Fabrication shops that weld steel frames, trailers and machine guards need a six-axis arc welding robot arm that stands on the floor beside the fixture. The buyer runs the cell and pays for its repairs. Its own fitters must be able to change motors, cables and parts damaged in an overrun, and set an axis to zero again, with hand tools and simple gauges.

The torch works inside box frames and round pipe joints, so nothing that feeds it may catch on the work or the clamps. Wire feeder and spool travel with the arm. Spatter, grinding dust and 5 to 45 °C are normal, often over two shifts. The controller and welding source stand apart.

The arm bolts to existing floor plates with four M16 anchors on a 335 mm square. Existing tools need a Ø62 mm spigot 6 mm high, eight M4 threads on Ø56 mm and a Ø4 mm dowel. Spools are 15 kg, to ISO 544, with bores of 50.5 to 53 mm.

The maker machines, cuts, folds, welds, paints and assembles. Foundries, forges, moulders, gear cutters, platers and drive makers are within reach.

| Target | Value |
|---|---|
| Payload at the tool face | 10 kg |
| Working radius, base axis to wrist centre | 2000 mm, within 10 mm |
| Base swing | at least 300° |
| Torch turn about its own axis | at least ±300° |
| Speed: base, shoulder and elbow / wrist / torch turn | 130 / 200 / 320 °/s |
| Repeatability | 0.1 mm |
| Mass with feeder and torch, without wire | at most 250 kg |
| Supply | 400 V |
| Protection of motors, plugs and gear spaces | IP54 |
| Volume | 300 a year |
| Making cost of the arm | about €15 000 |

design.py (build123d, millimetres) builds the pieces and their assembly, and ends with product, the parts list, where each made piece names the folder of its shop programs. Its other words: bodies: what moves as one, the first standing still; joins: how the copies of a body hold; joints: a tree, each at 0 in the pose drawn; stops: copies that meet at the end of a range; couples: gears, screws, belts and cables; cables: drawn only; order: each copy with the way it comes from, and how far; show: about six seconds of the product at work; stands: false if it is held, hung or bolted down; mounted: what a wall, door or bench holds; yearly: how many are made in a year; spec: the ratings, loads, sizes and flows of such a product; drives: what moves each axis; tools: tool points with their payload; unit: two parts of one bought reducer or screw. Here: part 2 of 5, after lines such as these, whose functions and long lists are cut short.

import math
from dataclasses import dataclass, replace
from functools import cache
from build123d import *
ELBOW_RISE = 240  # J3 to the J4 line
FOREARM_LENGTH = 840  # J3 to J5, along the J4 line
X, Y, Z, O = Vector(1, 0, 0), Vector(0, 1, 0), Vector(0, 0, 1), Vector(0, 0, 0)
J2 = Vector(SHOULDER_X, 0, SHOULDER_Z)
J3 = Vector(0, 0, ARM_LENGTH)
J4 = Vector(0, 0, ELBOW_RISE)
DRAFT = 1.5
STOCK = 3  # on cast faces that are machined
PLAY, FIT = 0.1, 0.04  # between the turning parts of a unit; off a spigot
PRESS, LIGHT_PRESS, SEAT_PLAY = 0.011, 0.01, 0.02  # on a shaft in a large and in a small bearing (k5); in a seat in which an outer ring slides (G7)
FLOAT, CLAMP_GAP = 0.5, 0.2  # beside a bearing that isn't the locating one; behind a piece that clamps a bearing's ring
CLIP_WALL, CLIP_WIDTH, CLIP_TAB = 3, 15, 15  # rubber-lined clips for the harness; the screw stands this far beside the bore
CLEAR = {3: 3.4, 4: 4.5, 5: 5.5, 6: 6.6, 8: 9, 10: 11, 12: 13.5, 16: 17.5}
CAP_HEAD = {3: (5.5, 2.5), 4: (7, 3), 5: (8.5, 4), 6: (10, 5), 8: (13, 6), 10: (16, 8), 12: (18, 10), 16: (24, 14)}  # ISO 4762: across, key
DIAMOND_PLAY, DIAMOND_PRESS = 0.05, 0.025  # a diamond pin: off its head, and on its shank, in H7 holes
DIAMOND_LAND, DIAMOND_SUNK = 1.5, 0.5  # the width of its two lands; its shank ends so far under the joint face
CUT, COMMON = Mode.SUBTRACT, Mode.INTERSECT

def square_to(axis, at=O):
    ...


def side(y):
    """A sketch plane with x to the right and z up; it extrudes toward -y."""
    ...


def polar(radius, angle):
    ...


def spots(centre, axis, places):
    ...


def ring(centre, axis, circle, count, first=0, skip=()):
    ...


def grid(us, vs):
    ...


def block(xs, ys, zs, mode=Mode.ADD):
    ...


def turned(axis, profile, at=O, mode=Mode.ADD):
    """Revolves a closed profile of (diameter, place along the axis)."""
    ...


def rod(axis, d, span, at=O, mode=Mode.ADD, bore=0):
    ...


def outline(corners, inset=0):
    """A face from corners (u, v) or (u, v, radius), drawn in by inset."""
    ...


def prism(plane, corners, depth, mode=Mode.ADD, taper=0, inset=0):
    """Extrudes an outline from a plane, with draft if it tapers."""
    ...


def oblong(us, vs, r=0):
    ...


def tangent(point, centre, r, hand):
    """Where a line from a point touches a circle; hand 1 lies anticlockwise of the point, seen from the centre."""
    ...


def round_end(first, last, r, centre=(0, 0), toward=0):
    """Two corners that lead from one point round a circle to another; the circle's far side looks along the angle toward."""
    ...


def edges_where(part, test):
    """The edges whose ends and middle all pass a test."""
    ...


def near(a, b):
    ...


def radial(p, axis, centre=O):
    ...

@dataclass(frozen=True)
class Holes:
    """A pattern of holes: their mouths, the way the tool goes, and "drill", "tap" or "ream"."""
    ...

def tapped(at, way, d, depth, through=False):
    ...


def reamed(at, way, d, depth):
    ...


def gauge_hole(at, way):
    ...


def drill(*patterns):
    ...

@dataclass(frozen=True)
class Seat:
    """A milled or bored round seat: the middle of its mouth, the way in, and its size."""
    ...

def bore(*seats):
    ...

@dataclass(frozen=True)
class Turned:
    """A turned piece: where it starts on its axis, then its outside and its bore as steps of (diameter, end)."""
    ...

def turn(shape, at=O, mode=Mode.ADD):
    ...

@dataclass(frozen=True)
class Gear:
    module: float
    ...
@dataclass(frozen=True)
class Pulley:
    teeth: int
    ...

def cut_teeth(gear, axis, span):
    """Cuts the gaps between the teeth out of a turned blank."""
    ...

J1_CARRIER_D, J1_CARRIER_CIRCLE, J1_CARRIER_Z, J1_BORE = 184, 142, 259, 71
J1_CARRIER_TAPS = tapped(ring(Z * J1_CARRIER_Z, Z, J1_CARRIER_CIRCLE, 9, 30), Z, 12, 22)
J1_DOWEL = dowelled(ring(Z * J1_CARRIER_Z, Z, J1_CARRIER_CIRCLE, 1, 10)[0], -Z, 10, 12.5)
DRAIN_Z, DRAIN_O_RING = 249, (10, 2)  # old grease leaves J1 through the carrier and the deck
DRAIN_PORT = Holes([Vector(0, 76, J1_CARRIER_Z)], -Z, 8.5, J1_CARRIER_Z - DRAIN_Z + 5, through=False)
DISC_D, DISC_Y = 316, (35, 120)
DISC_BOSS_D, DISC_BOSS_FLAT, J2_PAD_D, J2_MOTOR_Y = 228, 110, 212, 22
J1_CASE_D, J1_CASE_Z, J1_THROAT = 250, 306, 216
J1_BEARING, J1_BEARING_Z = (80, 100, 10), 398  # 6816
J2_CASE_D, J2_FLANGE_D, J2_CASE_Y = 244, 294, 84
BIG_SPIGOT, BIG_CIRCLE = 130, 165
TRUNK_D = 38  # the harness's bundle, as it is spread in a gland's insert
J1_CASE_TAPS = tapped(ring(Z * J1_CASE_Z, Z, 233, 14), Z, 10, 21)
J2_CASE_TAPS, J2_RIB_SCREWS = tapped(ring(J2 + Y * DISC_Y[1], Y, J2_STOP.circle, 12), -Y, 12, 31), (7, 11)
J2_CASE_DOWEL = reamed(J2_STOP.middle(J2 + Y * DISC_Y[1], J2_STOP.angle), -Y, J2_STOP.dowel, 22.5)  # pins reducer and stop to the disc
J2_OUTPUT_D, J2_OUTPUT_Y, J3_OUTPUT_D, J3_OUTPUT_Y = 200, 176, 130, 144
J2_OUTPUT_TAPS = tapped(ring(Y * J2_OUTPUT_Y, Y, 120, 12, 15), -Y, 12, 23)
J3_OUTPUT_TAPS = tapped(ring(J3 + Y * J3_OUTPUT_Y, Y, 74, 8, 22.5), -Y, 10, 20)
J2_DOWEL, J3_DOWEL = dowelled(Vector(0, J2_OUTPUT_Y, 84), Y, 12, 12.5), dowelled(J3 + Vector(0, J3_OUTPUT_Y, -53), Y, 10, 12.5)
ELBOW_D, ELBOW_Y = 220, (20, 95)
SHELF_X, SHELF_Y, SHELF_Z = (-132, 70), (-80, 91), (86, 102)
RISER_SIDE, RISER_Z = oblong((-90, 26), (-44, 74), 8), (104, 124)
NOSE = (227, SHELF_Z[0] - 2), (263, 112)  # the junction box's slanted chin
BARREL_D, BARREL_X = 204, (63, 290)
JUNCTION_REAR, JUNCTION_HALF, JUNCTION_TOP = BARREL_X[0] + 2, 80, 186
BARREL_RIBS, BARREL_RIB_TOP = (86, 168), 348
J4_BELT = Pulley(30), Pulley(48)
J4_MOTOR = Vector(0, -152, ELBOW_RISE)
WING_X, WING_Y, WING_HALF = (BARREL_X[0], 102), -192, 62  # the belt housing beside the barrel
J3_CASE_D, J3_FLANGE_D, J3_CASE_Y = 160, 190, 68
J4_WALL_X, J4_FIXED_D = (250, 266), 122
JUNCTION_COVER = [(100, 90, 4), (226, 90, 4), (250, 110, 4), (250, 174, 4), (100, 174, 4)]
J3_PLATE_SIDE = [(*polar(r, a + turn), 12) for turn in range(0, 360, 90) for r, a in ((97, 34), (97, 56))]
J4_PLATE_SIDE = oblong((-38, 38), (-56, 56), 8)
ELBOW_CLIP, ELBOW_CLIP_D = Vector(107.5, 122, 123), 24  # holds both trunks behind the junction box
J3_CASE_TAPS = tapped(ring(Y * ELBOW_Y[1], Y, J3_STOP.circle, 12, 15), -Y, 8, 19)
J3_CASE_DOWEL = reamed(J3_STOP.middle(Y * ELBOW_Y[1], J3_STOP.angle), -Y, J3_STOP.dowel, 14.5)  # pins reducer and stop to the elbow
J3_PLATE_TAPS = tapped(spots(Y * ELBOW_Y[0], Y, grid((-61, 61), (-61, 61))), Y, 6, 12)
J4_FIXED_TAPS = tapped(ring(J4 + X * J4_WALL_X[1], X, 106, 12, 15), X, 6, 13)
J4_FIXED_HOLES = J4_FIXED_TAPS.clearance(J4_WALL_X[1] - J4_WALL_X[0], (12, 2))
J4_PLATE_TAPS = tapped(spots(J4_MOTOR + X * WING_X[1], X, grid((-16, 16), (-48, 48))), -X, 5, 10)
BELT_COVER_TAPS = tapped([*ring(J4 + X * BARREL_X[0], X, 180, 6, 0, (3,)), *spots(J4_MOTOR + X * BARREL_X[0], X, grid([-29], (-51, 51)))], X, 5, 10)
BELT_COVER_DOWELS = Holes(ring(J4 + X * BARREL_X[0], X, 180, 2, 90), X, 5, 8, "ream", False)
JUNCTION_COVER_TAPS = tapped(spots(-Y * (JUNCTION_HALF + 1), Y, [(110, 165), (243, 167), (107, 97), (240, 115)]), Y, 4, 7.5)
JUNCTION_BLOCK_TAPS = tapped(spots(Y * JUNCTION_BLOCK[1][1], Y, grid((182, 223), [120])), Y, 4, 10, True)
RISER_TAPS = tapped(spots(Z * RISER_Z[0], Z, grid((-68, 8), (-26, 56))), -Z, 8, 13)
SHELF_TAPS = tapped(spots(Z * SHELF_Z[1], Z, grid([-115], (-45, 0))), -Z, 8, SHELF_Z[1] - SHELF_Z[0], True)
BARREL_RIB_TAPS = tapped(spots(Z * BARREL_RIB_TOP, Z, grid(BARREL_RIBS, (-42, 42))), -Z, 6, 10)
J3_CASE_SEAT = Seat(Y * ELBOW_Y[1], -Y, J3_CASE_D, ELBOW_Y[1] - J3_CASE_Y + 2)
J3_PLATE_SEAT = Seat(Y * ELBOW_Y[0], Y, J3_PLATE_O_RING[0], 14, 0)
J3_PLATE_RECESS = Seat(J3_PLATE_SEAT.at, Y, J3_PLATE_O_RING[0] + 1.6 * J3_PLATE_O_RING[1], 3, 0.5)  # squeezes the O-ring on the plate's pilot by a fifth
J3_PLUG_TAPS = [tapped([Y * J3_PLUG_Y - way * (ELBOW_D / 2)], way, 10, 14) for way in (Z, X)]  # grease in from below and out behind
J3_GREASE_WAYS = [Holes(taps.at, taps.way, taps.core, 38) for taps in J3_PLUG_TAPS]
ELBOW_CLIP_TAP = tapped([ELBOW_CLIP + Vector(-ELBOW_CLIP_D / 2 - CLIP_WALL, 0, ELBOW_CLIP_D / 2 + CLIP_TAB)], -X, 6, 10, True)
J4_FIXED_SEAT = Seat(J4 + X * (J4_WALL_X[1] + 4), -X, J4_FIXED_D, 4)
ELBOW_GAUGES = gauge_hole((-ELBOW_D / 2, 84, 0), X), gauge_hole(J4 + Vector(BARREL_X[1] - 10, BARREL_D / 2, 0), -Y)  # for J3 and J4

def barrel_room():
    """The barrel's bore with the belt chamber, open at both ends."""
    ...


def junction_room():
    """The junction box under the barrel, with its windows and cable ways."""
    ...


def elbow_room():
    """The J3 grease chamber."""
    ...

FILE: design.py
@cache
def elbow_casting():
    r, (front, back), half = ELBOW_D / 2, ELBOW_Y, JUNCTION_HALF
    touch = tangent(NOSE[1], (0, 0), r - 1, -1)
    with BuildPart() as elbow:
        turned(Y, [(0, front + 1), (ELBOW_D - 10, front + 1), (ELBOW_D - 2, front + 5), (ELBOW_D, front + 12), (ELBOW_D, back + STOCK), (0, back + STOCK)])
        block((-r, r), (0, r), (SHELF_Z[1] - 1, r + 1), CUT)
        turned(X, [(0, BARREL_X[0] - STOCK), (BARREL_D - 12, BARREL_X[0] - STOCK), (BARREL_D - 3, BARREL_X[0] + 6), (BARREL_D, BARREL_X[0] + 18), (BARREL_D, BARREL_X[1] + STOCK), (0, BARREL_X[1] + STOCK)], J4)
        fillet(edges_where(elbow, lambda p: near(p.X, BARREL_X[0] + 18) and near(radial(p, X, J4), BARREL_D / 2)), 40)
        for x in BARREL_RIBS:
            prism(Plane((x, 0, BARREL_RIB_TOP - 34)), oblong((-12, 12), (-56, 56), 11), 34, taper=DRAFT)
            fillet(elbow.edges(Select.NEW), 4)
        prism(square_to(X, J4 + X * (WING_X[0] - STOCK)), oblong((WING_Y, -50), (-WING_HALF, WING_HALF), 12), WING_X[1] - WING_X[0] + STOCK - 1)
        prism(square_to(X, J4_MOTOR + X * (WING_X[1] - 2)), J4_PLATE_SIDE, STOCK + 2)

        # junction box and shelf
        prism(side(half), [(JUNCTION_REAR, NOSE[0][1]), (*NOSE[0], 8), (*NOSE[1], 8), (NOSE[1][0], JUNCTION_TOP), (JUNCTION_REAR, JUNCTION_TOP)], 2 * half + 0.5)
        prism(side(-half), JUNCTION_COVER, STOCK + 1)
        prism(Plane.XY.offset(SHELF_Z[0]), oblong(SHELF_X, SHELF_Y, 10), SHELF_Z[1] - SHELF_Z[0])
        prism(Plane.XY.offset(SHELF_Z[1]), RISER_SIDE, RISER_Z[0] + STOCK - SHELF_Z[1])
        prism(square_to(X, ELBOW_CLIP_TAP.at[0]), oblong((half - 8 - ELBOW_CLIP.Y, 10), (-12, 12), 6), -ELBOW_CLIP_TAP.depth)

        # the J3 disc's pad, gusset and ribs
        prism(side(front + 14), [(-r + 4, 0), (-r + 4, SHELF_Z[0] + 2), (NOSE[0][0], SHELF_Z[0] + 2), (touch[0] - 2, touch[1] + 2), (0, 0)], 12)
        prism(side(front + 2), J3_PLATE_SIDE, STOCK + 2)
        way = Vector(NOSE[1][0] - touch[0], 0, NOSE[1][1] - touch[1])
        slant = Plane((touch[0], 0, touch[1]), x_dir=way, z_dir=(-way.Z, 0, way.X))
        prism(slant, [(-14, half - 2), (-14, front + 2), (20, front - 8, 30), (way.length - 42, -half + 2), (way.length - 24, -half + 2), (way.length - 24, half - 2)], 11)
        prism(Plane.YZ.offset(-97), [(front + 4, SHELF_Z[0] + 2), (front - 42, SHELF_Z[0] + 2), (front - 38, 40, 30), (front - 12, -30, 30), (front + 4, -40)], 11)
        add([barrel_room(), junction_room(), elbow_room()], mode=CUT)
    return elbow.part


def make_elbow():
    with BuildPart() as elbow:
        add(elbow_casting())
        prism(side(ELBOW_Y[0]), J3_PLATE_SIDE, STOCK + 1, CUT, inset=-0.5)
        rod(Y, ELBOW_D + 2, (ELBOW_Y[1], ELBOW_Y[1] + STOCK + 1), mode=CUT)
        block((BARREL_X[0] - STOCK - 1, BARREL_X[0]), (WING_Y - 1, BARREL_D), (ELBOW_RISE - BARREL_D / 2 - 1, BARREL_RIB_TOP), CUT)
        rod(X, BARREL_D + 2, (BARREL_X[1], BARREL_X[1] + STOCK + 1), J4, CUT)
        prism(square_to(X, J4_MOTOR + X * WING_X[1]), J4_PLATE_SIDE, STOCK + 1, CUT, inset=-1)
        prism(side(-JUNCTION_HALF - 1), JUNCTION_COVER, STOCK + 1, CUT, inset=-0.5)
        prism(Plane.XY.offset(RISER_Z[0]), RISER_SIDE, STOCK + 1, CUT, inset=-1)
        bore(J3_CASE_SEAT, J3_PLATE_SEAT, J3_PLATE_RECESS, J4_FIXED_SEAT)
        drill(*J3_GREASE_WAYS)
        drill(*J3_PLUG_TAPS, ELBOW_CLIP_TAP, *ELBOW_GAUGES)
        drill(J3_CASE_TAPS, J3_CASE_DOWEL, J3_PLATE_TAPS, J4_FIXED_HOLES, J4_PLATE_TAPS, BELT_COVER_TAPS, BELT_COVER_DOWELS, JUNCTION_COVER_TAPS, JUNCTION_BLOCK_TAPS, RISER_TAPS, SHELF_TAPS, BARREL_RIB_TAPS)
    return elbow.part


# ================================================================ forearm
ROOT_X = (BARREL_X[1] + 2 - FOREARM_LENGTH, -485)
TIP_R, BLADE_Y, FOREARM_WALL = 68, (78, 142), 6
HUMP_Y, HUMP_X, HUMP_Z, HUMP_DRAFT = -45, (-476, -334), (33, 185), 1
HUMP_BROW = (-320, 174)  # where the top turns down into the blade
BLADE_KNEE = (-220, -2)
CHIN_Y, CHIN_X, CHIN_Z = 40, (-494, -378), -58  # the block beside the cable's way
BLADE_SIDE = [(HUMP_X[1] + 4, HUMP_Z[0], 120), (*BLADE_KNEE, 300), *round_end(BLADE_KNEE, HUMP_BROW, TIP_R), (*HUMP_BROW, 120), (HUMP_X[0], HUMP_Z[1], 28), (HUMP_X[0], 114, 30), (CHIN_X[0], 88, 20), (CHIN_X[0], HUMP_Z[0], 16)]
CHIN_SIDE = [(CHIN_X[0] + 1, CHIN_Z + 4, 14), (CHIN_X[1] - 4, CHIN_Z - 2, 38), (CHIN_X[1] + 2, 60), (CHIN_X[0] + 1, 60)]
J4_OUTPUT_D, J4_OUTPUT_X = 170, -505
J5_FIXED_D, J5_FIXED_Y, J5_OUTPUT_D = 110, 92, 85
SLEEVE, J4_BORE = (45, 41), 46
COVE = 12  # between chin and hump
LEDGE_Y = 106  # the wrist motors' flanges
LEDGES = [((-394, -326), (143, 182)), ((-492, -410), (40, 68))]  # carry the wrist motors' plate, and let plugs 24 high pass on the motors
WRIST_CABLE_WAY, WRIST_CABLE_D = Vector(-448, -15, HUMP_Z[0]), 36  # in the underside of the hump
J5_MOTOR, J6_MOTOR = Vector(-373, 0, 78), Vector(-434, 0, 135)  # for belts T5-925 and T5-1035
J5_BELT, J6_BELT = (Pulley(25), Pulley(40)), (Pulley(30), Pulley(20))

J4_OUTPUT_TAPS = tapped(ring(X * J4_OUTPUT_X, X, 150, 10, 8), X, 6, 14)
J4_OPEN_TAPS = tapped(J4_OUTPUT_TAPS.at[4:9], X, 6, ROOT_X[1] - J4_OUTPUT_X, True)  # these five come out in the root's face
J4_BLIND_TAPS = replace(J4_OUTPUT_TAPS, at=J4_OUTPUT_TAPS.at[:4] + J4_OUTPUT_TAPS.at[9:])
J5_FIXED_TAPS = tapped(ring(Y * J5_FIXED_Y, Y, 102, 12, 15), -Y, 4, 10.2)
LEDGE_TAPS = tapped(spots(Y * LEDGE_Y, Y, [(-346, 151), (-380, 153), (-458, 56), (-424, 52)]), -Y, 5, 10.2)
# The side cover closes the forearm to a box that bears torsion: it lies metal on metal, with flange sealant, close screws and three dowels
SIDE_COVER_TAPS = tapped(spots(Y * BLADE_Y[1], Y, [
    (-445, 177), (-388, 172.5), (-330, 168), (-272, 152), (-215, 134), (-100, 97), (-40, 78), polar(62, 65), polar(62, 0), polar(62, -75),
    (-50, -46), (-110, -30), (-220, 5), (-270, 22), (-320, 37), (-370, 39), (-386, -8), (-399, -45), (-478, -47), (-486, 5), (-487, 60)]), -Y, 5, 11.2)
SIDE_COVER_DOWELS = reamed(spots(Y * BLADE_Y[1], Y, [(-157, 115), (-165, -13), (-438, -50)]), -Y, 6, 8.5)
COVER_BOSS_D = 13
FEED_RIBS = {(7, 8, 9, 20): 11, (18, 19): COVER_BOSS_D}  # these bosses run on, so thick, into the tip's floor and into the root, which feed them as the casting freezes
FOREARM_GAUGES = gauge_hole((ROOT_X[0] + 10, BARREL_D / 2, 0), -Y), gauge_hole((TIP_R - 0.5, J5_FIXED_Y, 0), -X)  # for J4 and J5
J4_OUTPUT_SEAT = Seat(X * (J4_OUTPUT_X - 12), X, J4_OUTPUT_D, 12)
SLEEVE_SEAT = Seat(X * J4_OUTPUT_X, X, SLEEVE[0] + 0.1, 12)
J5_FIXED_SEAT = Seat(Y * (J5_FIXED_Y + STOCK), -Y, J5_FIXED_D, STOCK, 0)
J5_PASSAGE = Seat(Y * J5_FIXED_Y, -Y, J5_OUTPUT_D + 2, J5_FIXED_Y - BLADE_Y[0], 0)


def forearm_body(wall=0):
    """The outer body, or with a wall the room inside it."""
    far, hump, blade = BLADE_Y[1] + STOCK, HUMP_Y + wall, BLADE_Y[0] + wall
    with BuildPart() as body:
        prism(side(far), BLADE_SIDE, far - hump + 5, taper=HUMP_DRAFT, inset=wall)
        # seen from above, the hump sweeps into the blade; its front leans forward
        lean = Vector(HUMP_BROW[0] - HUMP_X[1], 0, HUMP_BROW[1] - HUMP_Z[0]).normalized()
        front = Plane((HUMP_X[1] - wall, 0, HUMP_Z[0]), x_dir=Y.cross(lean), z_dir=lean).offset(-160)
        prism(front, [(-200, hump - 10), (520, hump - 10), (520, blade), (3, blade, 38 + wall), (-3, hump, 20 - wall), (-200, hump)], 360, CUT)
        fillet([e for e in sharp_edges(body.part) if e.bounding_box().max.Y < blade + 0.1], 11 - wall)
    with BuildPart() as chin:
        prism(side(far), CHIN_SIDE, far - CHIN_Y - wall, taper=HUMP_DRAFT, inset=wall)
        fillet([e for e in chin.faces().sort_by(Axis.Y)[0].edges() if e.center().Z < 50], 9 - wall)
    return body.part + chin.part


def sharp_edges(part):
    """The edges at which two faces meet at an angle."""
    normals = {}
    for face in part.faces():
        for edge in face.edges():
            normals.setdefault(edge, []).append(face.normal_at(edge @ 0.5))
    return [edge for edge, (one, other) in normals.items() if one.get_angle(other) > 5]


@cache
def forearm_room():
    """The hollow, open toward the side cover, with the cable way through the underside of the hump."""
    with BuildPart() as room:
        add(forearm_body(FOREARM_WALL))
        rod(X, BARREL_D - 2, (ROOT_X[0], ROOT_X[1] + 1), mode=CUT)
        rod(Y, 2 * TIP_R - 6, (BLADE_Y[0], J5_FIXED_Y + STOCK), mode=CUT)
        for p in SIDE_COVER_TAPS.at + SIDE_COVER_DOWELS.at:
            turned(Y, [(0, -23), (4, -23), (COVER_BOSS_D, -15), (COVER_BOSS_D, STOCK + 1), (0, STOCK + 1)], p, CUT)
        for numbers, d in FEED_RIBS.items():
            for p in SIDE_COVER_TAPS.only(*numbers).at:
                rod(Y, d, (BLADE_Y[0] - BLADE_Y[1], 0), p, CUT)
        for xs, zs in LEDGES:
            prism(side(LEDGE_Y - 1), oblong(xs, zs, 5), 13, CUT)
        for p in LEDGE_TAPS.at:
            rod(Y, 15, (-2, STOCK), p, CUT)
        rod(Y, J5_PASSAGE.d - 2 * STOCK, (BLADE_Y[0], J5_FIXED_Y + STOCK + 1))
        rod(Z, WRIST_CABLE_D, (-1, 14), WRIST_CABLE_WAY)
    return room.part


@cache
def root_room():
    """The recess for the J4 reducer and the mouth of the sleeve."""
    with BuildPart() as room:
        rear, d = ROOT_X[0] - STOCK, J4_OUTPUT_D - 2 * STOCK
        turned(X, [(0, rear), (184, rear), (184, J4_OUTPUT_X - 18), (176, J4_OUTPUT_X - 12), (d, J4_OUTPUT_X - 12), (d, J4_OUTPUT_X - STOCK), (SLEEVE[1], J4_OUTPUT_X - STOCK), (SLEEVE[1], J4_OUTPUT_X + 13), (66, ROOT_X[1]), (0, ROOT_X[1])])
    return room.part


@cache
def forearm_casting():
    with BuildPart() as forearm:
        turned(X, [(0, ROOT_X[0] - STOCK), (BARREL_D, ROOT_X[0] - STOCK), (BARREL_D, ROOT_X[1]), (0, ROOT_X[1])])
        fillet(forearm.faces().sort_by(Axis.X)[-1].edges(), 9)
        prism(side(34), oblong((ROOT_X[1] - 26, ROOT_X[1] - 10), (90, BARREL_D / 2 + 7), 3), 18)  # the zero mark's lug
        add(forearm_body())
        x, z = CHIN_X[1] + 1, HUMP_Z[0]
        prism(side(BLADE_Y[1] + STOCK), [(x - 10, z + 10), (x - 10, z - COVE - 8), (x - 1.5, z - COVE - 8), (x + 0.5, z - 0.5, COVE), (x + COVE + 8, z + 1), (x + COVE + 8, z + 10)], BLADE_Y[1] + STOCK - CHIN_Y - 10, taper=HUMP_DRAFT)
        add([forearm_room(), root_room()], mode=CUT)
    return forearm.part


def make_forearm():
    with BuildPart() as forearm:
        add(forearm_casting())
        block((CHIN_X[0] - 1, TIP_R + 1), (BLADE_Y[1], BLADE_Y[1] + STOCK + 1), (-TIP_R - 1, HUMP_Z[1]), CUT)
        rod(X, BARREL_D + 2, (ROOT_X[0] - STOCK - 1, ROOT_X[0]), mode=CUT)
        for p in LEDGE_TAPS.at:
            rod(Y, 16, (0, STOCK + 1), p, CUT)
        bore(J4_OUTPUT_SEAT, SLEEVE_SEAT, J5_FIXED_SEAT, J5_PASSAGE)
        drill(J4_OPEN_TAPS, J4_BLIND_TAPS, J5_FIXED_TAPS, LEDGE_TAPS, SIDE_COVER_TAPS, SIDE_COVER_DOWELS, *FOREARM_GAUGES)
    return forearm.part


# ================================================================ wrist body
CHEEK_R, CHEEK_Y = 62, (45, 76)
J5_OUTPUT_Y = 72
HEAD_D, HEAD_Z = 142, (-104, -71)
J6_PINION, J6_GEAR = Gear(1, 26, 0, 0.05), Gear(1, 70, 0, 0.05)  # ahead of the J6 reducer
J6_SHAFT = Y * ((J6_PINION.pitch + J6_GEAR.pitch) / 2)
RIB, RIB_D, RIB_TOP = Y * 50, 46, 60  # the round rib that holds the upright shaft
J6_SPIGOT_D, J6_SPIGOT_Z = 92, -98  # of the J6 reducer
CARTRIDGE_FLANGE, CARTRIDGE_CIRCLE = (50, 6), 40
UPRIGHT_BEARING, UPRIGHT_BEARING_Z = (12, 32, 10), (-79, -33)  # 6201
J6_NECK_SEAL = (50, 58, 4)
WRIST_BORE = 44

J5_OUTPUT_TAPS = tapped(ring(Y * J5_OUTPUT_Y, Y, 77, 16, skip=(3, 4, 5, 11, 12, 13)), Y, 4, 10)
J5_OUTPUT_HOLES = J5_OUTPUT_TAPS.clearance(J5_OUTPUT_Y - CHEEK_Y[0] + 4, (7.5, 16))
J6_HOUSING_TAPS = tapped(ring(Z * HEAD_Z[0], Z, 128, 8, 22.5), Z, 5, 13)
RETAINER_TAPS = tapped(spots(J6_SHAFT + Z * UPRIGHT_BEARING_Z[0], Z, grid((-18.5, 18.5), [-8])), Z, 4, 6.2)
WRIST_PLUG_TAPS = tapped([Vector(0, CHEEK_Y[1], -90)], -Y, 6, 12, True), tapped([Vector(0, 56, CHEEK_R)], -Z, 6, 9)  # grease in and out
WRIST_GREASE_WAY = Holes(WRIST_PLUG_TAPS[1].at, -Z, WRIST_PLUG_TAPS[1].core, CHEEK_R - 11)
WRIST_GAUGE = gauge_hole((CHEEK_R, 64, 0), -X)
J5_OUTPUT_SEAT = Seat(Y * CHEEK_Y[1], -Y, J5_OUTPUT_D, CHEEK_Y[1] - J5_OUTPUT_Y)
BEVEL_WAY = Seat(Y * J5_OUTPUT_Y, -Y, 25, J5_OUTPUT_Y - J6_SHAFT.Y, 0)
CARTRIDGE_SEAT = Seat(Y * J5_OUTPUT_Y, -Y, CARTRIDGE_FLANGE[0], CARTRIDGE_FLANGE[1] + FLOAT, 0.4)
CARTRIDGE_TAPS = tapped(ring(Y * (J5_OUTPUT_Y - CARTRIDGE_SEAT.depth), Y, CARTRIDGE_CIRCLE, 4, 45), -Y, 3, 8.2)
J6_SPIGOT_SEAT = Seat(Z * HEAD_Z[0], Z, J6_SPIGOT_D, J6_SPIGOT_Z + 1 - HEAD_Z[0])
GEAR_ROOM = Seat(Z * HEAD_Z[0], Z, 78, UPRIGHT_BEARING_Z[0] - HEAD_Z[0], 0)
PINION_ROOMS = [replace(GEAR_ROOM, at=Vector(p.X, p.Y, HEAD_Z[0]), d=d) for p, d in ((J6_SHAFT, 33), *((p, 14) for p in RETAINER_TAPS.at))]
NECK_SEAL_SEAT = Seat(Z * UPRIGHT_BEARING_Z[0], Z, J6_NECK_SEAL[1], J6_NECK_SEAL[2])
NECK_WAY = Seat(Z * UPRIGHT_BEARING_Z[0], Z, J6_NECK_SEAL[0] + 2, HEAD_Z[1] - UPRIGHT_BEARING_Z[0] + 2, 0)
UPRIGHT_SEAT = Seat(J6_SHAFT + Z * UPRIGHT_BEARING_Z[0], Z, UPRIGHT_BEARING[1], UPRIGHT_BEARING_Z[1] + UPRIGHT_BEARING[2] - UPRIGHT_BEARING_Z[0], 0)
UPRIGHT_WAY = Seat(J6_SHAFT + Z * UPRIGHT_BEARING_Z[0], Z, 27, 12 - UPRIGHT_BEARING_Z[0], 0)


@cache
def wrist_casting():
    low, high = HEAD_Z[0] - STOCK, HEAD_Z[1]
    with BuildPart() as wrist:
        # the cheek, rounded over its arch, with a flange down each edge
        prism(Plane.XY.offset(low), oblong((-CHEEK_R - 3, CHEEK_R + 3), (CHEEK_Y[0] - 2, CHEEK_Y[1] + STOCK + 3), 6), CHEEK_R - low, taper=1)
        with BuildSketch(side(100)) as arch:
            Circle(CHEEK_R)
            add(outline([(-CHEEK_R, 0), (-CHEEK_R - 2, low), (CHEEK_R + 2, low), (CHEEK_R, 0)]))
        extrude(arch.sketch, 100, mode=COMMON)
        fillet(edges_where(wrist, lambda p: p.Y < CHEEK_Y[0] + 2 and p.Z > -1 and near(radial(p, Y), CHEEK_R)), 3)
        with BuildPart():
            prism(Plane.YZ.offset(-CHEEK_R - 3), [(CHEEK_Y[0] + 8, low), (CHEEK_Y[0] + 8, 10), (CHEEK_Y[0] + 4, 10), (CHEEK_Y[0] - 3, -30, 60), (26, high - 4), (26, low)], 2 * CHEEK_R + 6)
            prism(side(CHEEK_Y[1]), [(10 - CHEEK_R, high - 4), (CHEEK_R - 10, high - 4), (CHEEK_R - 8, 11), (8 - CHEEK_R, 11)], CHEEK_Y[1], CUT)
            extrude(arch.sketch, 100, mode=COMMON)
        turned(Z, [(0, high - 4), (RIB_D + 3, high - 4), (RIB_D - 2, RIB_TOP - 8), (RIB_D - 6, RIB_TOP - 3), (RIB_D - 14, RIB_TOP), (0, RIB_TOP)], RIB)
        turned(Z, [(0, low), (HEAD_D + 1, low), (HEAD_D - 1, high - 3), (HEAD_D - 3, high - 1), (HEAD_D - 8, high), (72, high), (68, high + 2), (0, high + 2)])
    return wrist.part


def make_wrist_body():
    with BuildPart() as wrist:
        add(wrist_casting())
        block((-HEAD_D, HEAD_D), (-HEAD_D, HEAD_D), (HEAD_Z[0] - STOCK - 1, HEAD_Z[0]), CUT)
        block((-HEAD_D, HEAD_D), (CHEEK_Y[1], HEAD_D), (HEAD_Z[0], CHEEK_R + 1), CUT)
        bore(J5_OUTPUT_SEAT, BEVEL_WAY, CARTRIDGE_SEAT, J6_SPIGOT_SEAT, GEAR_ROOM, *PINION_ROOMS, NECK_SEAL_SEAT, NECK_WAY, UPRIGHT_SEAT, UPRIGHT_WAY)
        drill(J5_OUTPUT_HOLES, J6_HOUSING_TAPS, RETAINER_TAPS, CARTRIDGE_TAPS, WRIST_GREASE_WAY, WRIST_GAUGE)
        drill(*WRIST_PLUG_TAPS)
    return wrist.part


# ================================================================ standard parts
def make_cap_screw(d, length):
    head, key = CAP_HEAD[d]
    with BuildPart() as screw:
        turned(Z, [(0, -length), (0.8 * d, -length), (d, 0.1 * d - length), (d, 0), (head, 0), (head, 0.9 * d), (head - 0.2 * d, d), (0, d)])
        prism(Plane.XY.offset(0.45 * d), [polar(key / math.sqrt(3), 60 * k) for k in range(6)], d, CUT)
    return screw.part


def make_button_screw(d, length):
    with BuildPart() as screw:
        turned(Z, [(0, -length), (0.8 * d, -length), (d, 0.1 * d - length), (d, 0), (1.9 * d, 0), (1.9 * d, 0.08 * d), (1.7 * d, 0.24 * d), (0.85 * d, 0.55 * d), (0, 0.55 * d)])
        prism(Plane.XY.offset(0.15 * d), [polar(0.36 * d, 60 * k) for k in range(6)], d, CUT)
    return screw.part


def make_countersunk_screw(d, length):
    with BuildPart() as screw:
        turned(Z, [(0, -length), (0.8 * d, -length), (d, 0.1 * d - length), (d, -0.62 * d), (2.24 * d, 0), (0, 0)])
        prism(Plane.XY.offset(-0.44 * d), [polar(0.36 * d, 60 * k) for k in range(6)], d, CUT)
    return screw.part


def make_set_screw(d, length):
    with BuildPart() as screw:
        turned(Z, [(0, -length), (0.85 * d, -length), (d, 0.07 * d - length), (d, 0), (0, 0)])
        prism(Plane.XY.offset(-0.39 * length), [polar(0.29 * d, 60 * k) for k in range(6)], length, CUT)
    return screw.part


def make_ring(bore_d, d, height, edge=0.2):
    """Dowels, washers, standoffs and bearing rings."""
    with BuildPart() as part:
        turn(Turned(Z, 0, ((d, height),), ((bore_d, height),) if bore_d else (), edge))
    return part.part


def make_inner_ring(size, balls=False):
    d, width = inner_ring_d(size), size[2]
    with BuildPart() as part:
        add(make_ring(size[0], d, width, 0.4))
        if balls:
            rod(Z, d + 5, (0.3 * width, 0.7 * width), bore=d - 1)
    return part.part


def make_outer_ring(size, balls=False):
    d, width = inner_ring_d(size) + 2 * PLAY, size[2]
    with BuildPart() as part:
        add(make_ring(d, size[1], width, 0.4))
        if balls:
            rod(Z, d + 5, (0.3 * width - PLAY / 2, 0.7 * width + PLAY / 2), mode=CUT)
    return part.part


def inner_ring_d(size):
    return size[0] + 0.32 * (size[1] - size[0])


def make_lip_seal(size):
    """At its free size: oversize in its seat, and its lip undersize on the shaft."""
    shaft, d, width = size
    with BuildPart() as seal:
        turned(Z, [(shaft + 2, 0), (d - 1, 0), (d + 0.2, 0.5), (d + 0.2, width - 0.5), (d - 1, width), (d - 2, width), (d - 2, 1.2), (shaft + 4, 1.2), (shaft + 3, width - 0.8), (shaft + 1.5, width - 0.8), (shaft - 0.6, width - 2)])
    return seal.part


def make_o_ring(bore_d, cord):
    with BuildPart() as seal:
        Torus((bore_d + cord) / 2, cord / 2)
    return seal.part


def seal_groove(axis, size, face, way, at=O):
    """A face groove that squeezes its O-ring by a fifth."""
    bore_d, cord = size
    rod(axis, bore_d + 2.4 * cord, (face, face + way * 0.8 * cord), at, CUT, bore_d - 0.4 * cord)


def ring_groove(size, d, middle, hand):
    """A groove about z for an O-ring that seals, squeezed by a fifth, on a bore (1) or a shaft (-1) of this diameter."""
    cord = size[1]
    rod(Z, d + hand, (middle - cord * 2 / 3, middle + cord * 2 / 3), mode=CUT, bore=d - hand * 1.6 * cord)

def make_clinch_nut():
    with BuildPart() as nut:
        turned(Z, [(4, -0.9), (5.4, -0.9), (5.4, 0), (7.9, 0), (7.9, 2), (4, 2)])
    return nut.part


def slit_for(leads, hole, span):
    """A grommet's hole for each lead (u, v, diameter), slit to the rim: it is laid round the leads once their plugs have gone through."""
    for u, v, d in leads:
        rod(Z, d, span, Vector(u, v), CUT)
        prism(Plane((u, v, span[0]), x_dir=(u, v, 0), z_dir=Z), oblong((0, hole), (-0.05, 0.05)), span[1] - span[0], CUT)


def make_grommet(hole, wall, leads):
    with BuildPart() as grommet:
        turned(Z, [(0, -2), (hole + 2, -2), (hole + 2, 0), (hole, 0), (hole, wall), (hole + 8, wall), (hole + 6, wall + 3), (0, wall + 3)])
        slit_for(leads, hole, (-2, wall + 3))
    return grommet.part


def make_push_in_grommet(hole, length, leads):
    with BuildPart() as grommet:
        add(make_flanged_bush(0, hole + 0.4, length, hole + 6, 2))
        slit_for(leads, hole, (-2, length))
    return grommet.part


def make_buffer(d, height, thread, length):
    """Polyurethane, bonded to a steel disc with a stud."""
    with BuildPart() as buffer:
        turned(Z, [(0, -length), (0.8 * thread, -length), (thread, 0.1 * thread - length), (thread, 0), (d, 0), (d, 2), (d - 2, 2), (d - 3, height), (0, height)])
        fillet(buffer.faces().sort_by(Axis.Z)[-1].edges(), 3)
    return buffer.part


def make_flanged_bush(bore_d, d, length, flange, thick):
    with BuildPart() as bush:
        turned(Z, [(bore_d, -thick), (flange, -thick), (flange, 0), (d, 0), (d, length - 0.5), (d - 0.6, length), (bore_d, length)])
    return bush.part


def make_diamond_pin(d, length, head):
    """Its head, from z = 0, bears on two lands and is relieved along x; its shank is round."""
    over, shank, half = d - DIAMOND_PLAY, d + DIAMOND_PRESS, d / 3
    apex = math.sqrt(over**2 - DIAMOND_LAND**2) * half / (2 * half - DIAMOND_LAND)
    with BuildPart() as pin:
        turned(Z, [(0, 0), (0.8 * d, 0), (over, 0.1 * d), (over, head), (0, head)])
        prism(Plane.XY, [(half, 0), (0, apex), (-half, 0), (0, -apex)], head, COMMON)
        turned(Z, [(0, head), (shank, head), (shank, length - 0.1 * d), (0.8 * d, length), (0, length)])
    return pin.part


def make_spring_pin(d, length):
    """Slotted, as it sits in its hole; free, it is 0.3 larger."""
    with BuildPart() as pin:
        add(make_ring(0.6 * d, d + 0.04, length, 0.15))
        block((0, d), (-0.05, 0.05), (0, length), CUT)
    return pin.part


def make_clip(d):
    """A P-clip about y, with its tab toward +x."""
    low = -d / 2 - CLIP_WALL
    with BuildPart() as clip:
        rod(Y, d + 2 * CLIP_WALL, (-CLIP_WIDTH / 2, CLIP_WIDTH / 2))
        block((0, d / 2 + CLIP_TAB + 8), (-CLIP_WIDTH / 2, CLIP_WIDTH / 2), (low, low + CLIP_WALL))
        rod(Y, d, (-CLIP_WIDTH, CLIP_WIDTH), mode=CUT)
        drill(Holes([Vector(d / 2 + CLIP_TAB, 0, low)], Z, CLEAR[6], CLIP_WALL))
    return clip.part


GLAND_D, GLAND_HOLE, GLAND_THREAD, GLAND_HEIGHT, GLAND_NUT = 63, 63.5, 12, 22, 7  # M63 x 1.5


def make_gland():
    with BuildPart() as gland:
        prism(Plane.XY, [polar(70 / math.sqrt(3), 60 * k) for k in range(6)], 6)
        turned(Z, [(0, -GLAND_THREAD), (GLAND_D, -GLAND_THREAD), (GLAND_D, 1), (66, 1), (66, GLAND_HEIGHT - 4), (58, GLAND_HEIGHT), (0, GLAND_HEIGHT)])
        turned(Z, [(0, -GLAND_THREAD), (52, -GLAND_THREAD), (52, 6), (TRUNK_D, 8), (TRUNK_D, GLAND_HEIGHT), (0, GLAND_HEIGHT)], mode=CUT)
    return gland.part


def make_thin_nut(d, flats, height):
    with BuildPart() as nut:
        prism(Plane.XY, [polar(flats / math.sqrt(3), 60 * k) for k in range(6)], height)
        rod(Z, d, (0, height), mode=CUT)
    return nut.part


def make_key(width, length):
    with BuildPart() as key:
        prism(Plane.XY, oblong((-length / 2, length / 2), (-width / 2, width / 2), width / 2), width)
    return key.part


# ================================================================ servo motors: flange on z = 0, shaft toward -z, sockets toward +y
@dataclass(frozen=True)
class Servo:
    name: str
    frame: float
    flange: float
    ends: tuple  # of stator, brake and encoder
    spigot: float
    circle: float
    screw: int
    shaft: tuple  # diameter, length
    key: tuple  # width, height above the shaft
    grams: tuple  # stator, rotor, brake, encoder
    seal: tuple = None
    end_thread: tuple = None  # in the end of a shaft with a collar, against which a screw draws its gear: size, depth

    @property
    def end_tap(self):
        return tapped([-Z * self.shaft[1]], Z, *self.end_thread)

    @property
    def holes(self):
        return ring(O, Z, self.circle, 4, 45)

    @property
    def spigot_height(self):
        return round(self.flange / 3.5)

    def section(self):
        """Square, with a channel down each corner for the screws."""
        half, notch = self.frame / 2, self.circle / math.sqrt(8) - CAP_HEAD[self.screw][0] / 2 - 1
        corner = [(half, notch - 2), (half - 2, notch), (notch, notch, self.screw / 2), (notch, half - 2), (half - 2 - (half - notch), half)]
        return [(*polar(math.hypot(u, v), math.degrees(math.atan2(v, u)) + angle), *r) for angle in range(0, 360, 90) for u, v, *r in corner]


BIG_SERVO = Servo("AC servo motor 150 mm, 3.8 kW, 400 V 8 A, 12 N m, 3000 rpm, 24 V brake of 16 N m, absolute encoder, oil seal", 150, 18, (150, 208, 252), BIG_SPIGOT, BIG_CIRCLE, 10, (28, 62), (8, 3), (6800, 3000, 1700, 500), (136, 2.5), (8, 20))
ELBOW_SERVO = Servo("AC servo motor 100 mm, 1 kW, 400 V 2.8 A, 3.18 N m, 3000 rpm, 24 V brake of 8 N m, absolute encoder, oil seal", 100, 10, (94, 132, 164), 95, 115, 6, (19, 45), (6, 2.5), (2500, 1000, 700, 300), end_thread=(6, 16))
ROLL_SERVO = Servo("AC servo motor 70 mm, 400 W, 400 V 1.4 A, 1.27 N m, 3000 rpm, 24 V brake of 1.3 N m, absolute encoder", 70, 9, (94, 141, 176), 60, 82, 5, (14, 38), (5, 2), (1050, 420, 400, 130))
WRIST_SERVO = Servo("AC servo motor 60 mm, 200 W, 400 V 0.8 A, 0.64 N m, 3000 rpm (5000 at most), 24 V brake of 1.3 N m, absolute encoder", 60, 7, (56, 90, 116), 50, 70, 4, (11, 30), (4, 1.5), (600, 250, 300, 100))
WRIST_SERVO_TAPS = tapped(WRIST_SERVO.holes, Z, WRIST_SERVO.screw, WRIST_SERVO.flange, True)
BIG_SOCKET_Z = 172
BIG_GROOVES, EARTH_SCREW = (-39, -31, -23, 23, 31, 39), Vector(40, BIG_SERVO.frame / 2, 48)  # along both flanks of the main motors; on their socket side
SHAFT_COLLAR = (6, 10)  # from the flange
SMALL_PLUG, ELBOW_PLUG = (16, 20), (28, 26)  # sections of the keyed right-angle power and brake plugs of J4 to J6, and of J3; the signal plugs are smaller


def plug_section(plug, middle):
    return oblong((-plug[0] / 2, plug[0] / 2), (middle - plug[1] / 2, middle + plug[1] / 2), 3)


def cooling_grooves(m, span):
    for hand, y in grid((-1, 1), BIG_GROOVES):
        block((hand * (m.frame / 2 - 2), hand * m.frame), (y - 1.5, y + 1.5), span, CUT)


def make_stator(m):
    half = m.frame / 2
    with BuildPart() as stator:
        prism(Plane.XY, oblong((-half, half), (-half, half), m.frame / 14), m.flange)
        prism(Plane.XY.offset(m.flange), m.section(), m.ends[0] - m.flange)
        turn(Turned(Z, -m.spigot_height, ((m.spigot - 0.04, 1),)))
        if m is BIG_SERVO:
            cooling_grooves(m, (m.flange + 4, m.ends[0]))
            add(square_to(Y, EARTH_SCREW) * make_button_screw(5, 8))
            seal_groove(Z, m.seal, 0, 1)
        if m is ROLL_SERVO:
            prism(side(half + 12), oblong((-12, 12), (m.ends[0] - 26, m.ends[0]), 3), 13)  # terminal cap
            prism(side(half + 12), plug_section(SMALL_PLUG, m.ends[0] - 13), 2, CUT)  # keyed power and brake socket
            drill(Holes([Vector(12, half + 7, m.ends[0] - 16)], -X, 7, 2))  # the cap's screw
        if m is WRIST_SERVO:
            prism(side(half + 10), plug_section(SMALL_PLUG, m.ends[0] - 12), 11)  # keyed power and brake socket
        turned(Z, [(0, -10), (m.shaft[0] + 0.1, -10), (m.shaft[0] + 0.1, m.flange), (0.55 * m.frame + 1, m.flange), (0.55 * m.frame + 1, m.ends[0] + 1), (0, m.ends[0] + 1)], mode=CUT)
        drill(WRIST_SERVO_TAPS if m is WRIST_SERVO else Holes(m.holes, Z, CLEAR[m.screw], m.flange))
    return stator.part


def make_rotor(m):
    d, length = m.shaft
    with BuildPart() as rotor:
        turned(Z, [(0, -length), (d - 1.04, -length), (d - 0.04, 0.5 - length), (d - 0.04, m.flange + 0.1), (0.55 * m.frame, m.flange + 0.1), (0.55 * m.frame, m.ends[0] - 0.1), (d, m.ends[0] - 0.1), (d, m.ends[1] + 8), (0, m.ends[1] + 8)])
        prism(Plane.YZ.offset(d / 2 - 2), oblong((-m.key[0] / 2 + 0.02, m.key[0] / 2 - 0.02), (2 - length, -length / 4), m.key[0] / 2 - 0.02), m.key[1] + 2)
        if m.end_thread:
            rod(-Z, d + 7, SHAFT_COLLAR)
            drill(m.end_tap)
    return rotor.part


def make_brake(m):
    half, (start, end, _) = m.frame / 2, m.ends
    with BuildPart() as brake:
        prism(Plane.XY.offset(start), m.section(), end - start)
        if m is BIG_SERVO:
            cooling_grooves(m, (start, end))
            for at in spots(O, Z, [*grid((-65, 65), (-36, 36)), *grid((-36, 36), (-65, 65))]):
                turn(Turned(Z, end - 1, ((12, end + 12),), edge=1), at)
            prism(side(half + 26), oblong((-25, 25), (BIG_SOCKET_Z - 25, BIG_SOCKET_Z + 25), 3), 25.9)  # power and brake socket
            block((-22, 22), (half - 3, half + 1), (start + 1, BIG_SOCKET_Z + 22))
            turn(Turned(Y, half + 25, ((30, half + 38), (36, half + 62)), edge=1), Z * BIG_SOCKET_Z)
            rod(Y, 28, (half + 54, half + 63), Z * BIG_SOCKET_Z, CUT)
        if m is ELBOW_SERVO:
            prism(side(half + 12), plug_section(ELBOW_PLUG, (start + end) / 2), 13)  # power and brake socket
        rod(Z, m.shaft[0] + 0.1, (start, end), mode=CUT)
    return brake.part


def make_encoder(m):
    half, (_, start, end) = m.frame / 2, m.ends
    with BuildPart() as encoder:
        if m is BIG_SERVO:
            turn(Turned(Z, start, ((120, end),), edge=2))
            turn(Turned(Y, 50, ((26, 66), (20, 78)), edge=1), Z * (start + 22))  # signal socket
        else:
            prism(Plane.XY.offset(start), m.section(), end - start)
            chamfer(encoder.faces().sort_by(Axis.Z)[-1].edges(), 1)
            prism(side(half + 7), oblong((-m.frame / 8, m.frame / 8), (start + 10, end - 4), 3), 8)  # keyed signal socket
            if m is ROLL_SERVO:
                drill(Holes([Vector(half, y, start + 7) for y in (-19, 19)], -X, 8, 2))  # the cover's screws
        rod(Z, 0.6 * m.frame, (start, start + 12), mode=CUT)
    return encoder.part


def keyed_bore(axis, m, span, at=O):
    """A bore for a motor's shaft, with its keyway."""
    rod(axis, m.shaft[0], span, at, CUT)
    prism(square_to(axis, at + axis * span[0]), oblong((0, keyway_to(m)), (-m.key[0] / 2, m.key[0] / 2)), span[1] - span[0], CUT)


def keyway_to(m):
    return m.shaft[0] / 2 + m.key[1] + 0.3


# ================================================================ reducers, each in three parts
J1_RATIO, ARM_RATIO, WAVE_RATIO, J6_RATIO = 36.75, 121, 50, 30
J1_FLANGE, J2_FLANGE, J3_FLANGE, J4_FLANGE, J5_FLANGE = 22, 20, 18, 23, 16
J1_GEAR_Z, J1_GEAR_SEAT, J1_GEAR_WEB = (374, 394), 88, 12
J1_GEAR_TAPS = tapped(ring(Z * J1_GEAR_Z[0], Z, 104, 6), -Z, 6, 14, True)
J1_O_RING, TUBE_O_RING, J2_O_RING, J3_O_RING = (210, 3), (70, 3), (248, 3), (161, 1.5)
J1_O_RING_Z, TUBE_O_RING_Z = 316, 268  # both lie between the grease and the screws
J4_INPUT_X = (252, 266)  # the socket for the drive shaft
J4_SHAFT_D, J4_DOG = 60, (10, 8)
J4_SET_TAPS = [tapped([Vector(sum(J4_INPUT_X) / 2, hand * 38, 0)], -Y * hand, 5, 8.2, True) for hand in (-1, 1)]
J5_INPUT_D, J5_INPUT_Y, J5_BORE = 38, 116, 29
CROSS_BEARING, CROSS_BEARING_Y = (12, 24, 6), (J5_OUTPUT_Y, J5_INPUT_Y - 6 - FLOAT)  # 6901-2RS
CROSS_STACK_END = CROSS_BEARING_Y[1] + CROSS_BEARING[2]
J5_PULLEY_TAPS = tapped(ring(Y * J5_INPUT_Y, Y, 33.5, 6), -Y, 3, 7)
J6_CASE_D, J6_CASE_Z, J6_BORE = 113, (-134, -121), 55  # the J6 unit's flange
J6_OUTPUT_D, J6_OUTPUT_Z, J6_INPUT_D, J6_INPUT_Z = 88, -152.5, 65, -90
J6_O_RING = (94, 1.5)
J6_CASE_TAPS = tapped(ring(Z * J6_CASE_Z[1], Z, 105, 8), Z, 4, 10.2)
J6_OUTPUT_TAPS = tapped(ring(Z * J6_OUTPUT_Z, Z, 77, 8, 22.5), Z, 5, 10)
RING_GEAR_TAPS = tapped(ring(Z * J6_INPUT_Z, Z, 60, 6), -Z, 3, 7)


def nested(d, span, rib, hand):
    """The line between two parts of a unit that turn on each other, with a rib that keeps them together; hand 1 for the outer part."""
    gap = PLAY * (hand > 0)
    return [(d + gap, span[0]), (d + gap, rib[0] - gap / 2), (d + 6 + gap, rib[0] - gap / 2), (d + 6 + gap, rib[1] + gap / 2), (d + gap, rib[1] + gap / 2), (d + gap, span[1])]


def make_j1_carrier():
    with BuildPart() as part:
        turned(Z, [(J1_BORE, J1_CARRIER_Z), (J1_CARRIER_D - 2, J1_CARRIER_Z), *nested(J1_CARRIER_D - FIT, (J1_CARRIER_Z + 1, 334), (280, 320), -1), *nested(90, (291, 334), (300, 310), 1)[::-1], (J1_BORE, 291)])
        ring_groove(TUBE_O_RING, TUBE_O_RING[0], TUBE_O_RING_Z, -1)
        seal_groove(Z, DRAIN_O_RING, 0, 1, DRAIN_PORT.at[0])
        drill(J1_CARRIER_TAPS, J1_DOWEL[1], Holes(DRAIN_PORT.at, Z, 7, 334 - J1_CARRIER_Z))
    return part.part


def make_j1_case():
    low = J1_CASE_Z - J1_FLANGE
    with BuildPart() as part:
        turned(Z, [(210, 268), (210, low), (J1_CASE_D - FIT, low), (J1_CASE_D - FIT, J1_CASE_Z - 1), (J1_CASE_D - 2, J1_CASE_Z), (J1_THROAT - 0.2, J1_CASE_Z), (J1_THROAT - 0.2, 333), (J1_THROAT - 2, 334),
                   *nested(J1_CARRIER_D - FIT, (268, 334), (280, 320), 1)[::-1]])
        ring_groove(J1_O_RING, J1_THROAT, J1_O_RING_Z, 1)
        drill(J1_CASE_TAPS.clearance(J1_FLANGE))
    return part.part


def make_j1_input():
    low, shoulder, top = J1_GEAR_Z[0], J1_BEARING_Z, J1_BEARING_Z + J1_BEARING[2] - FLOAT
    with BuildPart() as part:
        turned(Z, [(72, 292), *nested(90, (292, low - 14), (300, 310), -1), (118, low - 14), (118, low), (J1_GEAR_SEAT - FIT, low), (J1_GEAR_SEAT - FIT, shoulder - 1), (J1_GEAR_SEAT - 2, shoulder),
                   (J1_BEARING[0] + PRESS, shoulder), (J1_BEARING[0] + PRESS, top - 0.5), (J1_BEARING[0] - 1, top), (72, top)])
        drill(J1_GEAR_TAPS)
    return part.part


@dataclass(frozen=True)
class Cycloid:
    """A coaxial cycloidal reducer along y."""

    case: tuple  # diameter, start
    flange: tuple  # diameter, start, thickness
    output: tuple  # diameter, face
    servo: Servo
    motor_y: float

    @property
    def case_end(self):
        return self.output[1] - 7

    @property
    def gear(self):
        """The input gear, which comes loose with the reducer and is carried by the motor's shaft: diameter, start, end."""
        return self.servo.shaft[0] + 14, self.motor_y + SHAFT_COLLAR[1], self.flange[1] + 15

    @property
    def draw_hole(self):
        """For the screw that draws the gear against the shaft's collar."""
        d, end = self.servo.end_thread[0], self.gear[2]
        return Holes([Y * end], -Y, CLEAR[d], end - self.motor_y - self.servo.shaft[1], sink=(CAP_HEAD[d][0] + 1, 12))


J2_REDUCER = Cycloid((J2_CASE_D, J2_CASE_Y), (J2_FLANGE_D, DISC_Y[1], J2_FLANGE), (J2_OUTPUT_D, J2_OUTPUT_Y), BIG_SERVO, J2_MOTOR_Y)
J3_PLATE = 10
J3_REDUCER = Cycloid((J3_CASE_D, J3_CASE_Y), (J3_FLANGE_D, ELBOW_Y[1], J3_FLANGE), (J3_OUTPUT_D, J3_OUTPUT_Y), ELBOW_SERVO, ELBOW_Y[0] - J3_PLATE)
J3_OUTPUT_OWN_TAPS = J3_OUTPUT_TAPS.moved(-J3)


def make_cycloid_case(r):
    (d, start), (flange, face, thick), output = r.case, r.flange, r.output[0]
    with BuildPart() as part:
        turned(Y, [(d - 2, start), (d - FIT, start + 1), (d - FIT, face), (flange, face), (flange, face + thick), (d, face + thick), (d, r.case_end), *nested(output - FIT, (start, r.case_end), (face - 10, face + 25), 1)[::-1]])
        seal_groove(Y, J2_O_RING if r is J2_REDUCER else J3_O_RING, face, 1)
        taps, dowel_hole = (J2_CASE_TAPS.moved(-J2), J2_CASE_DOWEL.moved(-J2)) if r is J2_REDUCER else (J3_CASE_TAPS, J3_CASE_DOWEL)
        drill(taps.clearance(thick), replace(dowel_hole, way=Y, depth=thick, through=True))
    return part.part


def make_cycloid_output(r):
    start, face, (d, end), way, floor = r.case[1] + 2, r.flange[1], r.output, r.gear[0] + 1, r.gear[2] + 2
    with BuildPart() as part:
        turned(Y, [*nested(d - FIT, (start, end - 1), (face - 10, face + 25), -1), (d - 2, end), (0, end), (0, floor), (way, floor), (way, start + 1), (way + 2, start)])
        drill(*((J2_OUTPUT_TAPS, J2_DOWEL[1]) if r is J2_REDUCER else (J3_OUTPUT_OWN_TAPS, J3_DOWEL[1].moved(-J3))))
    return part.part


def make_cycloid_input(r):
    d, start, end = r.gear
    with BuildPart() as part:
        turn(Turned(Y, start, ((d, end),), edge=1))
        keyed_bore(Y, r.servo, (start, r.motor_y + r.servo.shaft[1] + 2))
        drill(r.draw_hole)
    return part.part


J4_FACE = J4_OUTPUT_X + FOREARM_LENGTH  # the J4 unit is drawn about the J4 line, from the elbow
J4_FIXED_OWN_TAPS = J4_FIXED_TAPS.moved(-J4)


def make_j4_fixed():
    start, rib = J4_WALL_X[1], (J4_FACE - 17, J4_FACE - 9)
    with BuildPart() as part:
        turned(X, [(J4_FIXED_D - 2, start), *nested(J4_FIXED_D - FIT, (start + 1, J4_FACE - 6), rib, -1), *nested(76, (start, J4_FACE - 6), (280, 292), 1)[::-1]])
        drill(J4_FIXED_OWN_TAPS)
    return part.part


def make_j4_output():
    start, rib = J4_FACE - J4_FLANGE, (J4_FACE - 17, J4_FACE - 9)
    with BuildPart() as part:
        turned(X, [(J4_OUTPUT_D - FIT, start), (J4_OUTPUT_D - FIT, J4_FACE - 1), (J4_OUTPUT_D - 2, J4_FACE), (J4_BORE, J4_FACE), (J4_BORE, J4_FACE - 5), *nested(J4_FIXED_D - FIT, (start, J4_FACE - 5), rib, 1)[::-1]])
        drill(J4_OUTPUT_TAPS.moved(X * FOREARM_LENGTH).clearance(J4_FLANGE))
    return part.part


def make_j4_input():
    (mouth, floor), end = J4_INPUT_X, J4_FACE - 5.5
    with BuildPart() as part:
        turned(X, [(J4_SHAFT_D + 2, mouth), *nested(76, (mouth, end), (280, 292), -1), (J4_BORE, end), (J4_BORE, floor), (J4_SHAFT_D, floor), (J4_SHAFT_D, mouth + 1)])
        for hand in (-1, 1):
            block((floor - J4_DOG[1] + 1, floor + 1), (-J4_DOG[0] / 2 + 0.03, J4_DOG[0] / 2 - 0.03), (hand * 26.5, hand * 32))
        drill(*J4_SET_TAPS)
    return part.part


def make_j5_fixed():
    start, end = J5_FIXED_Y, J5_FIXED_Y + J5_FLANGE
    with BuildPart() as part:
        turned(Y, [(J5_FIXED_D - 2, start), (J5_FIXED_D - FIT, start + 1), (J5_FIXED_D - FIT, end), (J5_INPUT_D + 1, end), (J5_INPUT_D + 1, end - 3), *nested(J5_OUTPUT_D - FIT, (start, end - 3), (start + 3, start + 9), 1)[::-1]])
        drill(J5_FIXED_TAPS.clearance(J5_FLANGE))
    return part.part


def make_j5_output():
    end, floor = J5_FIXED_Y + J5_FLANGE - 4, J5_OUTPUT_Y + 4
    with BuildPart() as part:
        turned(Y, [(J5_OUTPUT_D - 2, J5_OUTPUT_Y), *nested(J5_OUTPUT_D - FIT, (J5_OUTPUT_Y + 1, end), (J5_FIXED_Y + 3, J5_FIXED_Y + 9), -1), *nested(J5_INPUT_D - FIT, (floor, end), (88, 96), 1)[::-1],
                   (J5_BORE, floor), (J5_BORE, J5_OUTPUT_Y)])
        drill(J5_OUTPUT_TAPS)
    return part.part


def make_j5_input():
    start = J5_OUTPUT_Y + 4 + FLOAT
    with BuildPart() as part:
        turned(Y, [*nested(J5_INPUT_D - FIT, (start, J5_INPUT_Y), (88, 96), -1), (J5_BORE, J5_INPUT_Y), (J5_BORE, start)])
        drill(J5_PULLEY_TAPS)
    return part.part


def make_j6_fixed():
    low, face = J6_CASE_Z
    with BuildPart() as part:
        turned(Z, [(J6_CASE_D - FIT, low), (J6_CASE_D - FIT, face), (J6_SPIGOT_D - FIT, face), (J6_SPIGOT_D - FIT, J6_SPIGOT_Z - 1), (J6_SPIGOT_D - 2, J6_SPIGOT_Z),
                   *nested(J6_INPUT_D - FIT, (face - 2, J6_SPIGOT_Z), (-114, -106), 1)[::-1], *nested(J6_OUTPUT_D - FIT, (low, face - 2), (low + 3, low + 8), 1)[::-1]])
        seal_groove(Z, J6_O_RING, face, -1)
        drill(J6_CASE_TAPS.clearance(face - low))
    return part.part


def make_j6_output():
    low, top, floor = J6_CASE_Z[0], J6_CASE_Z[1] - 2 - FLOAT, J6_OUTPUT_Z + 4
    with BuildPart() as part:
        turned(Z, [(J6_OUTPUT_D - 2, J6_OUTPUT_Z), *nested(J6_OUTPUT_D - FIT, (J6_OUTPUT_Z + 1, top), (low + 3, low + 8), -1), (J6_INPUT_D + 1, top), (J6_INPUT_D + 1, floor), (J6_BORE, floor), (J6_BORE, J6_OUTPUT_Z)])
        drill(J6_OUTPUT_TAPS)
    return part.part


def make_j6_input():
    low = J6_OUTPUT_Z + 4 + FLOAT
    with BuildPart() as part:
        turned(Z, [*nested(J6_INPUT_D - FIT, (low, J6_INPUT_Z), (-114, -106), -1), (J6_BORE + 1, J6_INPUT_Z), (J6_BORE, J6_INPUT_Z - 0.5), (J6_BORE, low)])
        drill(RING_GEAR_TAPS)
    return part.part


# ================================================================ belts, motor pulleys and bevel gears
BELT_WIDTH, BELT_BACK = 10, 1.2
J4_BELT_X, J5_BELT_Y, J6_BELT_Y = 74, 119, 133  # their middles
J4_PLATE = 6


def make_belt(pulleys, centres):
    """A T5 belt about z, round the motor's pulley at the origin and the driven one along x; its teeth are left off"""
    small, large = (p.tip / 2 + 0.02 for p in pulleys)
    lean = math.degrees(math.asin((large - small) / centres))
    with BuildPart() as belt:
        for more, mode in ((BELT_BACK, Mode.ADD), (0, CUT)):
            (u, v), (p, q) = polar(small + more, 90 + lean), polar(large + more, 90 + lean)
            with BuildSketch() as loop:
                with BuildLine():
                    ThreePointArc((u, v), (-small - more, 0), (u, -v))
                    ThreePointArc((centres + p, q), (centres + large + more, 0), (centres + p, -q))
                    Line((u, v), (centres + p, q))
                    Line((u, -v), (centres + p, -q))
                make_face()
            extrude(loop.sketch, BELT_WIDTH / 2, both=True, mode=mode)
    return belt.part


@dataclass(frozen=True)
class MotorPulley:
    """A stock flanged pulley, drawn on its motor's shaft."""

    gear: Pulley
    servo: Servo
    middle: float  # of the belt, from the motor's flange
    hub: tuple = None  # diameter, start from the flange

    @property
    def tap(self):
        """For the set screw, which bears on the key."""
        d, along = (self.hub[0], self.hub[1] + 3.5) if self.hub else (self.gear.tip, self.middle)
        return tapped([Vector(d / 2, 0, -along)], -X, 4, d / 2 - keyway_to(self.servo), True)


J4_MOTOR_X = WING_X[1] + J4_PLATE
J4_MOTOR_PULLEY = MotorPulley(J4_BELT[0], ROLL_SERVO, J4_MOTOR_X - J4_BELT_X, (32, 16))
J5_MOTOR_PULLEY = MotorPulley(J5_BELT[0], WRIST_SERVO, J5_BELT_Y - LEDGE_Y)
J6_MOTOR_PULLEY = MotorPulley(J6_BELT[0], WRIST_SERVO, J6_BELT_Y - LEDGE_Y, (32, 13))


def make_motor_pulley(p):
    low, high, tip = -p.middle - BELT_WIDTH / 2 - 0.5, -p.middle + BELT_WIDTH / 2 + 0.5, p.gear.tip
    hub = [(p.hub[0], high + 1), (p.hub[0], -p.hub[1]), (0, -p.hub[1])] if p.hub else [(0, high + 1)]
    with BuildPart() as part:
        turned(Z, [(0, low - 1), (tip + 5, low - 1), (tip + 5, low), (tip, low), (tip, high), (tip + 5, high), (tip + 5, high + 1), *hub])
        cut_teeth(p.gear, Z, (low, high))
        keyed_bore(Z, p.servo, (low - 1, 0))
        drill(p.tap)
    return part.part


BEVEL_TEETH, BEVEL_FACE, BEVEL_BACKLASH = (20, 20), 4.5, 0.06
BEVEL_HUB = (8, 16, 21, 17, 2.5)  # bore, diameter, end and cross pin from the apex, size of the pin


def make_bevel_gear(count, mate, hub):
    """A straight bevel gear of module 1, with its apex at the origin and its hub toward +z."""
    cone, reach = math.atan2(count, mate), math.hypot(count, mate) / 2
    back = count / 2 / math.cos(cone)  # pitch radius of the spur gear on the back cone
    at = lambda rise, scale=1: (scale * (count / 2 + rise * math.cos(cone)), scale * (mate / 2 - rise * math.sin(cone)))
    involute = lambda r: math.tan(a := math.acos(min(back * math.cos(math.radians(20)) / r, 1))) - a
    toe = 1 - BEVEL_FACE / reach
    with BuildPart() as gear:
        rim = [at(-1.3, toe), at(-1.3), at(-2.4)]
        turned(Z, [(hub[0], rim[0][1]), *[(2 * r, z) for r, z in rim], (hub[1], rim[2][1] + 0.3), (hub[1], hub[2]), (hub[0], hub[2])])
        flank = [(rise, ((math.pi / 2 - BEVEL_BACKLASH) / 2 / back + involute(back) - involute(back + rise)) * (back + rise)) for rise in (-1.6, -0.6, -0.2, 0.2, 0.6, 0.95)]
        corners = [*flank, *[(rise, -half) for rise, half in flank[::-1]]]
        with BuildPart(mode=Mode.PRIVATE) as tooth:
            loft([Face(Wire.make_polygon([(at(rise - half * half / 2 / (back + rise), k)[0], k * half, at(rise - half * half / 2 / (back + rise), k)[1]) for rise, half in corners])) for k in (toe + 0.01, 0.99)], ruled=True)
        with PolarLocations(0, count):
            add(tooth.part)
        drill(Holes([Vector(-hub[1] / 2, 0, hub[3])], X, hub[4], hub[1]))
    return gear.part


# ================================================================ plates
@dataclass(frozen=True)
class Plate:
    """A flat piece: the plane of its underside, its outline (corners, or a diameter), and its holes and windows in that plane."""

    plane: Plane
    thickness: float
    shape: object
    holes: tuple = ()  # of Holes, or of (u, v, diameter)
    windows: tuple = ()


def plate(p):
    if isinstance(p.shape, list):
        prism(p.plane, p.shape, p.thickness)
    else:
        rod(p.plane.z_dir, p.shape, (0, p.thickness), p.plane.origin)
    for corners in p.windows:
        prism(p.plane, corners, p.thickness, CUT)
    drill(*(h if isinstance(h, Holes) else Holes([p.plane.from_local_coords(h[:2])], p.plane.z_dir, h[2], p.thickness) for h in p.holes))


def slot(u, v, length, width):
    return oblong((u - length / 2, u + length / 2), (v - width / 2, v + width / 2), width / 2)
